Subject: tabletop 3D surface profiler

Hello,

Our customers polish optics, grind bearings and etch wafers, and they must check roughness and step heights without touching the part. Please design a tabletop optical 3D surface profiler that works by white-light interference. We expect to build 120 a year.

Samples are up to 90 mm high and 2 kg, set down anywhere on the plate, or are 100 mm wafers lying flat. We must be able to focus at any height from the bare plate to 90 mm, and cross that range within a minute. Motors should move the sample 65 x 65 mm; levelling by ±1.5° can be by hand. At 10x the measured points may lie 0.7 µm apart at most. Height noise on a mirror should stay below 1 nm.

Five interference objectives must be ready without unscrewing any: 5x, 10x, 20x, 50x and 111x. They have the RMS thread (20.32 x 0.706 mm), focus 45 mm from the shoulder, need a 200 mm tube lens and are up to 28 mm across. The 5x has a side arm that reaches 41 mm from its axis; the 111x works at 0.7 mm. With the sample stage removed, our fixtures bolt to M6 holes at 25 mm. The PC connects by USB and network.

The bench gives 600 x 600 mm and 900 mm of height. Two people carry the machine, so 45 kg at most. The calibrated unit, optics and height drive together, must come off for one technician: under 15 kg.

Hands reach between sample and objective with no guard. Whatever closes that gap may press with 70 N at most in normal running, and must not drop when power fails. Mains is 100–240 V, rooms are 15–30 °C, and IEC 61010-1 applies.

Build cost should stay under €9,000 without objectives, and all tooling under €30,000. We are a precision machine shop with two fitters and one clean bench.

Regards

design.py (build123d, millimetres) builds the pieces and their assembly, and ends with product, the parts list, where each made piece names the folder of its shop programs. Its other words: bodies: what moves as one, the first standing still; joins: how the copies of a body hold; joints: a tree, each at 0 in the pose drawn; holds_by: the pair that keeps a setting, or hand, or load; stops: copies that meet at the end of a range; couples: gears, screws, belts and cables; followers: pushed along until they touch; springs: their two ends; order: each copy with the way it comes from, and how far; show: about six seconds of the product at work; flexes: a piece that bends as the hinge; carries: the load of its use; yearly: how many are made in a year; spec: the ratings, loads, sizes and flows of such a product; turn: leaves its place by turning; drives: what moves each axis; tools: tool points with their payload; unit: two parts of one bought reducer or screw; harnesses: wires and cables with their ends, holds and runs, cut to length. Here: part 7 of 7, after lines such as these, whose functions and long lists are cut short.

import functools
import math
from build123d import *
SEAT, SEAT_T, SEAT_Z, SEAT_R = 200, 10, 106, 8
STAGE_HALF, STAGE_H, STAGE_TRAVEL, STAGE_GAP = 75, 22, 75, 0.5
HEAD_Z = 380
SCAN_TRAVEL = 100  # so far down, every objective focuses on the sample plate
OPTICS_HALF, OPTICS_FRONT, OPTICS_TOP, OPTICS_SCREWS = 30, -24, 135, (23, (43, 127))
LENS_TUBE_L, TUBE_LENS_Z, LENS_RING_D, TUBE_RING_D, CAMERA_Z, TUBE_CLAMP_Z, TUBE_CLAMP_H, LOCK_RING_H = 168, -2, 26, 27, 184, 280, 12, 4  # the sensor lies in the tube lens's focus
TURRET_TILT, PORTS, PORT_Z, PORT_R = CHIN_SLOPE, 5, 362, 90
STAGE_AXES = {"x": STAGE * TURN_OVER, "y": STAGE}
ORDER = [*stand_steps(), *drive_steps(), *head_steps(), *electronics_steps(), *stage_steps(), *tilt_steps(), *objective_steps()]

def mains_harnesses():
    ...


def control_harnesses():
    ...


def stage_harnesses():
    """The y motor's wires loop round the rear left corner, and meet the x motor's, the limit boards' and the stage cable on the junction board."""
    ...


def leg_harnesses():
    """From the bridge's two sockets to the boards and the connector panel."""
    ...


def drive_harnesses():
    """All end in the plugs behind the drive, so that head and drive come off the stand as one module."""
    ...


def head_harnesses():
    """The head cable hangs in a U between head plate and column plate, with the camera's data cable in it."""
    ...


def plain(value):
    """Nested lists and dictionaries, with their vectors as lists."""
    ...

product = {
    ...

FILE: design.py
    "carries": [{"on": ["Sample plate-1"], "newtons": 30}],
    # Supplies: mains, 100 to 240 V, 1.2 A, by the inlet with its slow 3.15 A fuse and the filter to the power supply; earth to a stud that is clinched into the floor plate, under a locked nut of its own,
    # and on from a second locked nut to supply and filter, and from a third to casting and connector panel.
    # 24 V from the power supply, by the front button and a 3 A fuse, to the controller board; each board makes its own 5 V, and lets it out only through a resettable fuse.
    # The stop button's two contacts lie in the driver board's 24 V, and so cut all three motors and drop the scan motor's brake; a latch keeps them off until the controller raises ARM anew.
    # With ARM low, as in a reset or after a fault, the motors' supply is off and the brake is set. RELEASE lifts the brake only while the head moves.
    # Driver board, by a 0.5 A fuse: scan motor, 24 V 0.085 A, and its brake, 0.2 A for half a second and then 0.1 A (1.2 W). These, the encoder and two limits go by two cables in the right leg's duct and the bridge's larger D-sub;
    # x and y motors, held to 0.2 A a phase on wires that bear their full 0.67 A, and four limits, by the stage cable. Controller board: read head, 5 V 0.1 A, by its own screened cable in the leg.
    # Head board, 24 V 0.5 A by the head cable: lamp 0.7 A, camera 12 V 0.25 A, focus finder 5 V 0.2 A, code board 5 V 0.02 A.
    "harnesses": plain([*mains_harnesses(), *control_harnesses(), *stage_harnesses(), *leg_harnesses(), *drive_harnesses(), *head_harnesses()]),
    "order": ORDER,
    "show": [
        {"move": {"power": 3}, "seconds": 0.3},
        {"move": {"turret": 360}, "seconds": 1.4},
        {"move": {"z axis": -94, "x axis": -30, "y axis": -30}, "seconds": 1.3},
        {"move": {"front wheel": 360, "side wheel": -360}, "seconds": 0.5},
        {"move": {"z axis": -97}, "seconds": 0.5, "steady": True},
        {"move": {"x axis": 30}, "seconds": 0.7},
        {"move": {"y axis": 30}, "seconds": 0.7},
        {"move": {"z axis": 0, "x axis": 0, "y axis": 0, "front wheel": 0, "side wheel": 0}, "seconds": 1.1},
    ],
    "spec": {
        "size": [520, 540, None],
        "grams": 39400,
        "volts": 230,
        "watts": 100,
        "range_c": [10, 35],
        "work": [
            {"drive": "z screw", "by": "motor", "out": "z axis", "travel": SCAN_TRAVEL, "newtons": 210, "rated": 70},
            *({"drive": f"{axis} screw", "by": "motor", "out": f"{axis} axis", "travel": STAGE_TRAVEL, "newtons": 30, "rated": 36} for axis in STAGE_AXES),
        ],
        "mates": [["Seat plate-1", "table holes M6", [0, 0, SEAT_Z], [0, 0, 1]], ["Nosepiece-1", "RMS", [0, 0, PORT_Z], [0, 0, -1]], ["Camera adapter-1", "C-mount", [0, 0, HEAD_Z + OPTICS_TOP + CAMERA_Z], [0, 0, 1]]],
    },
}
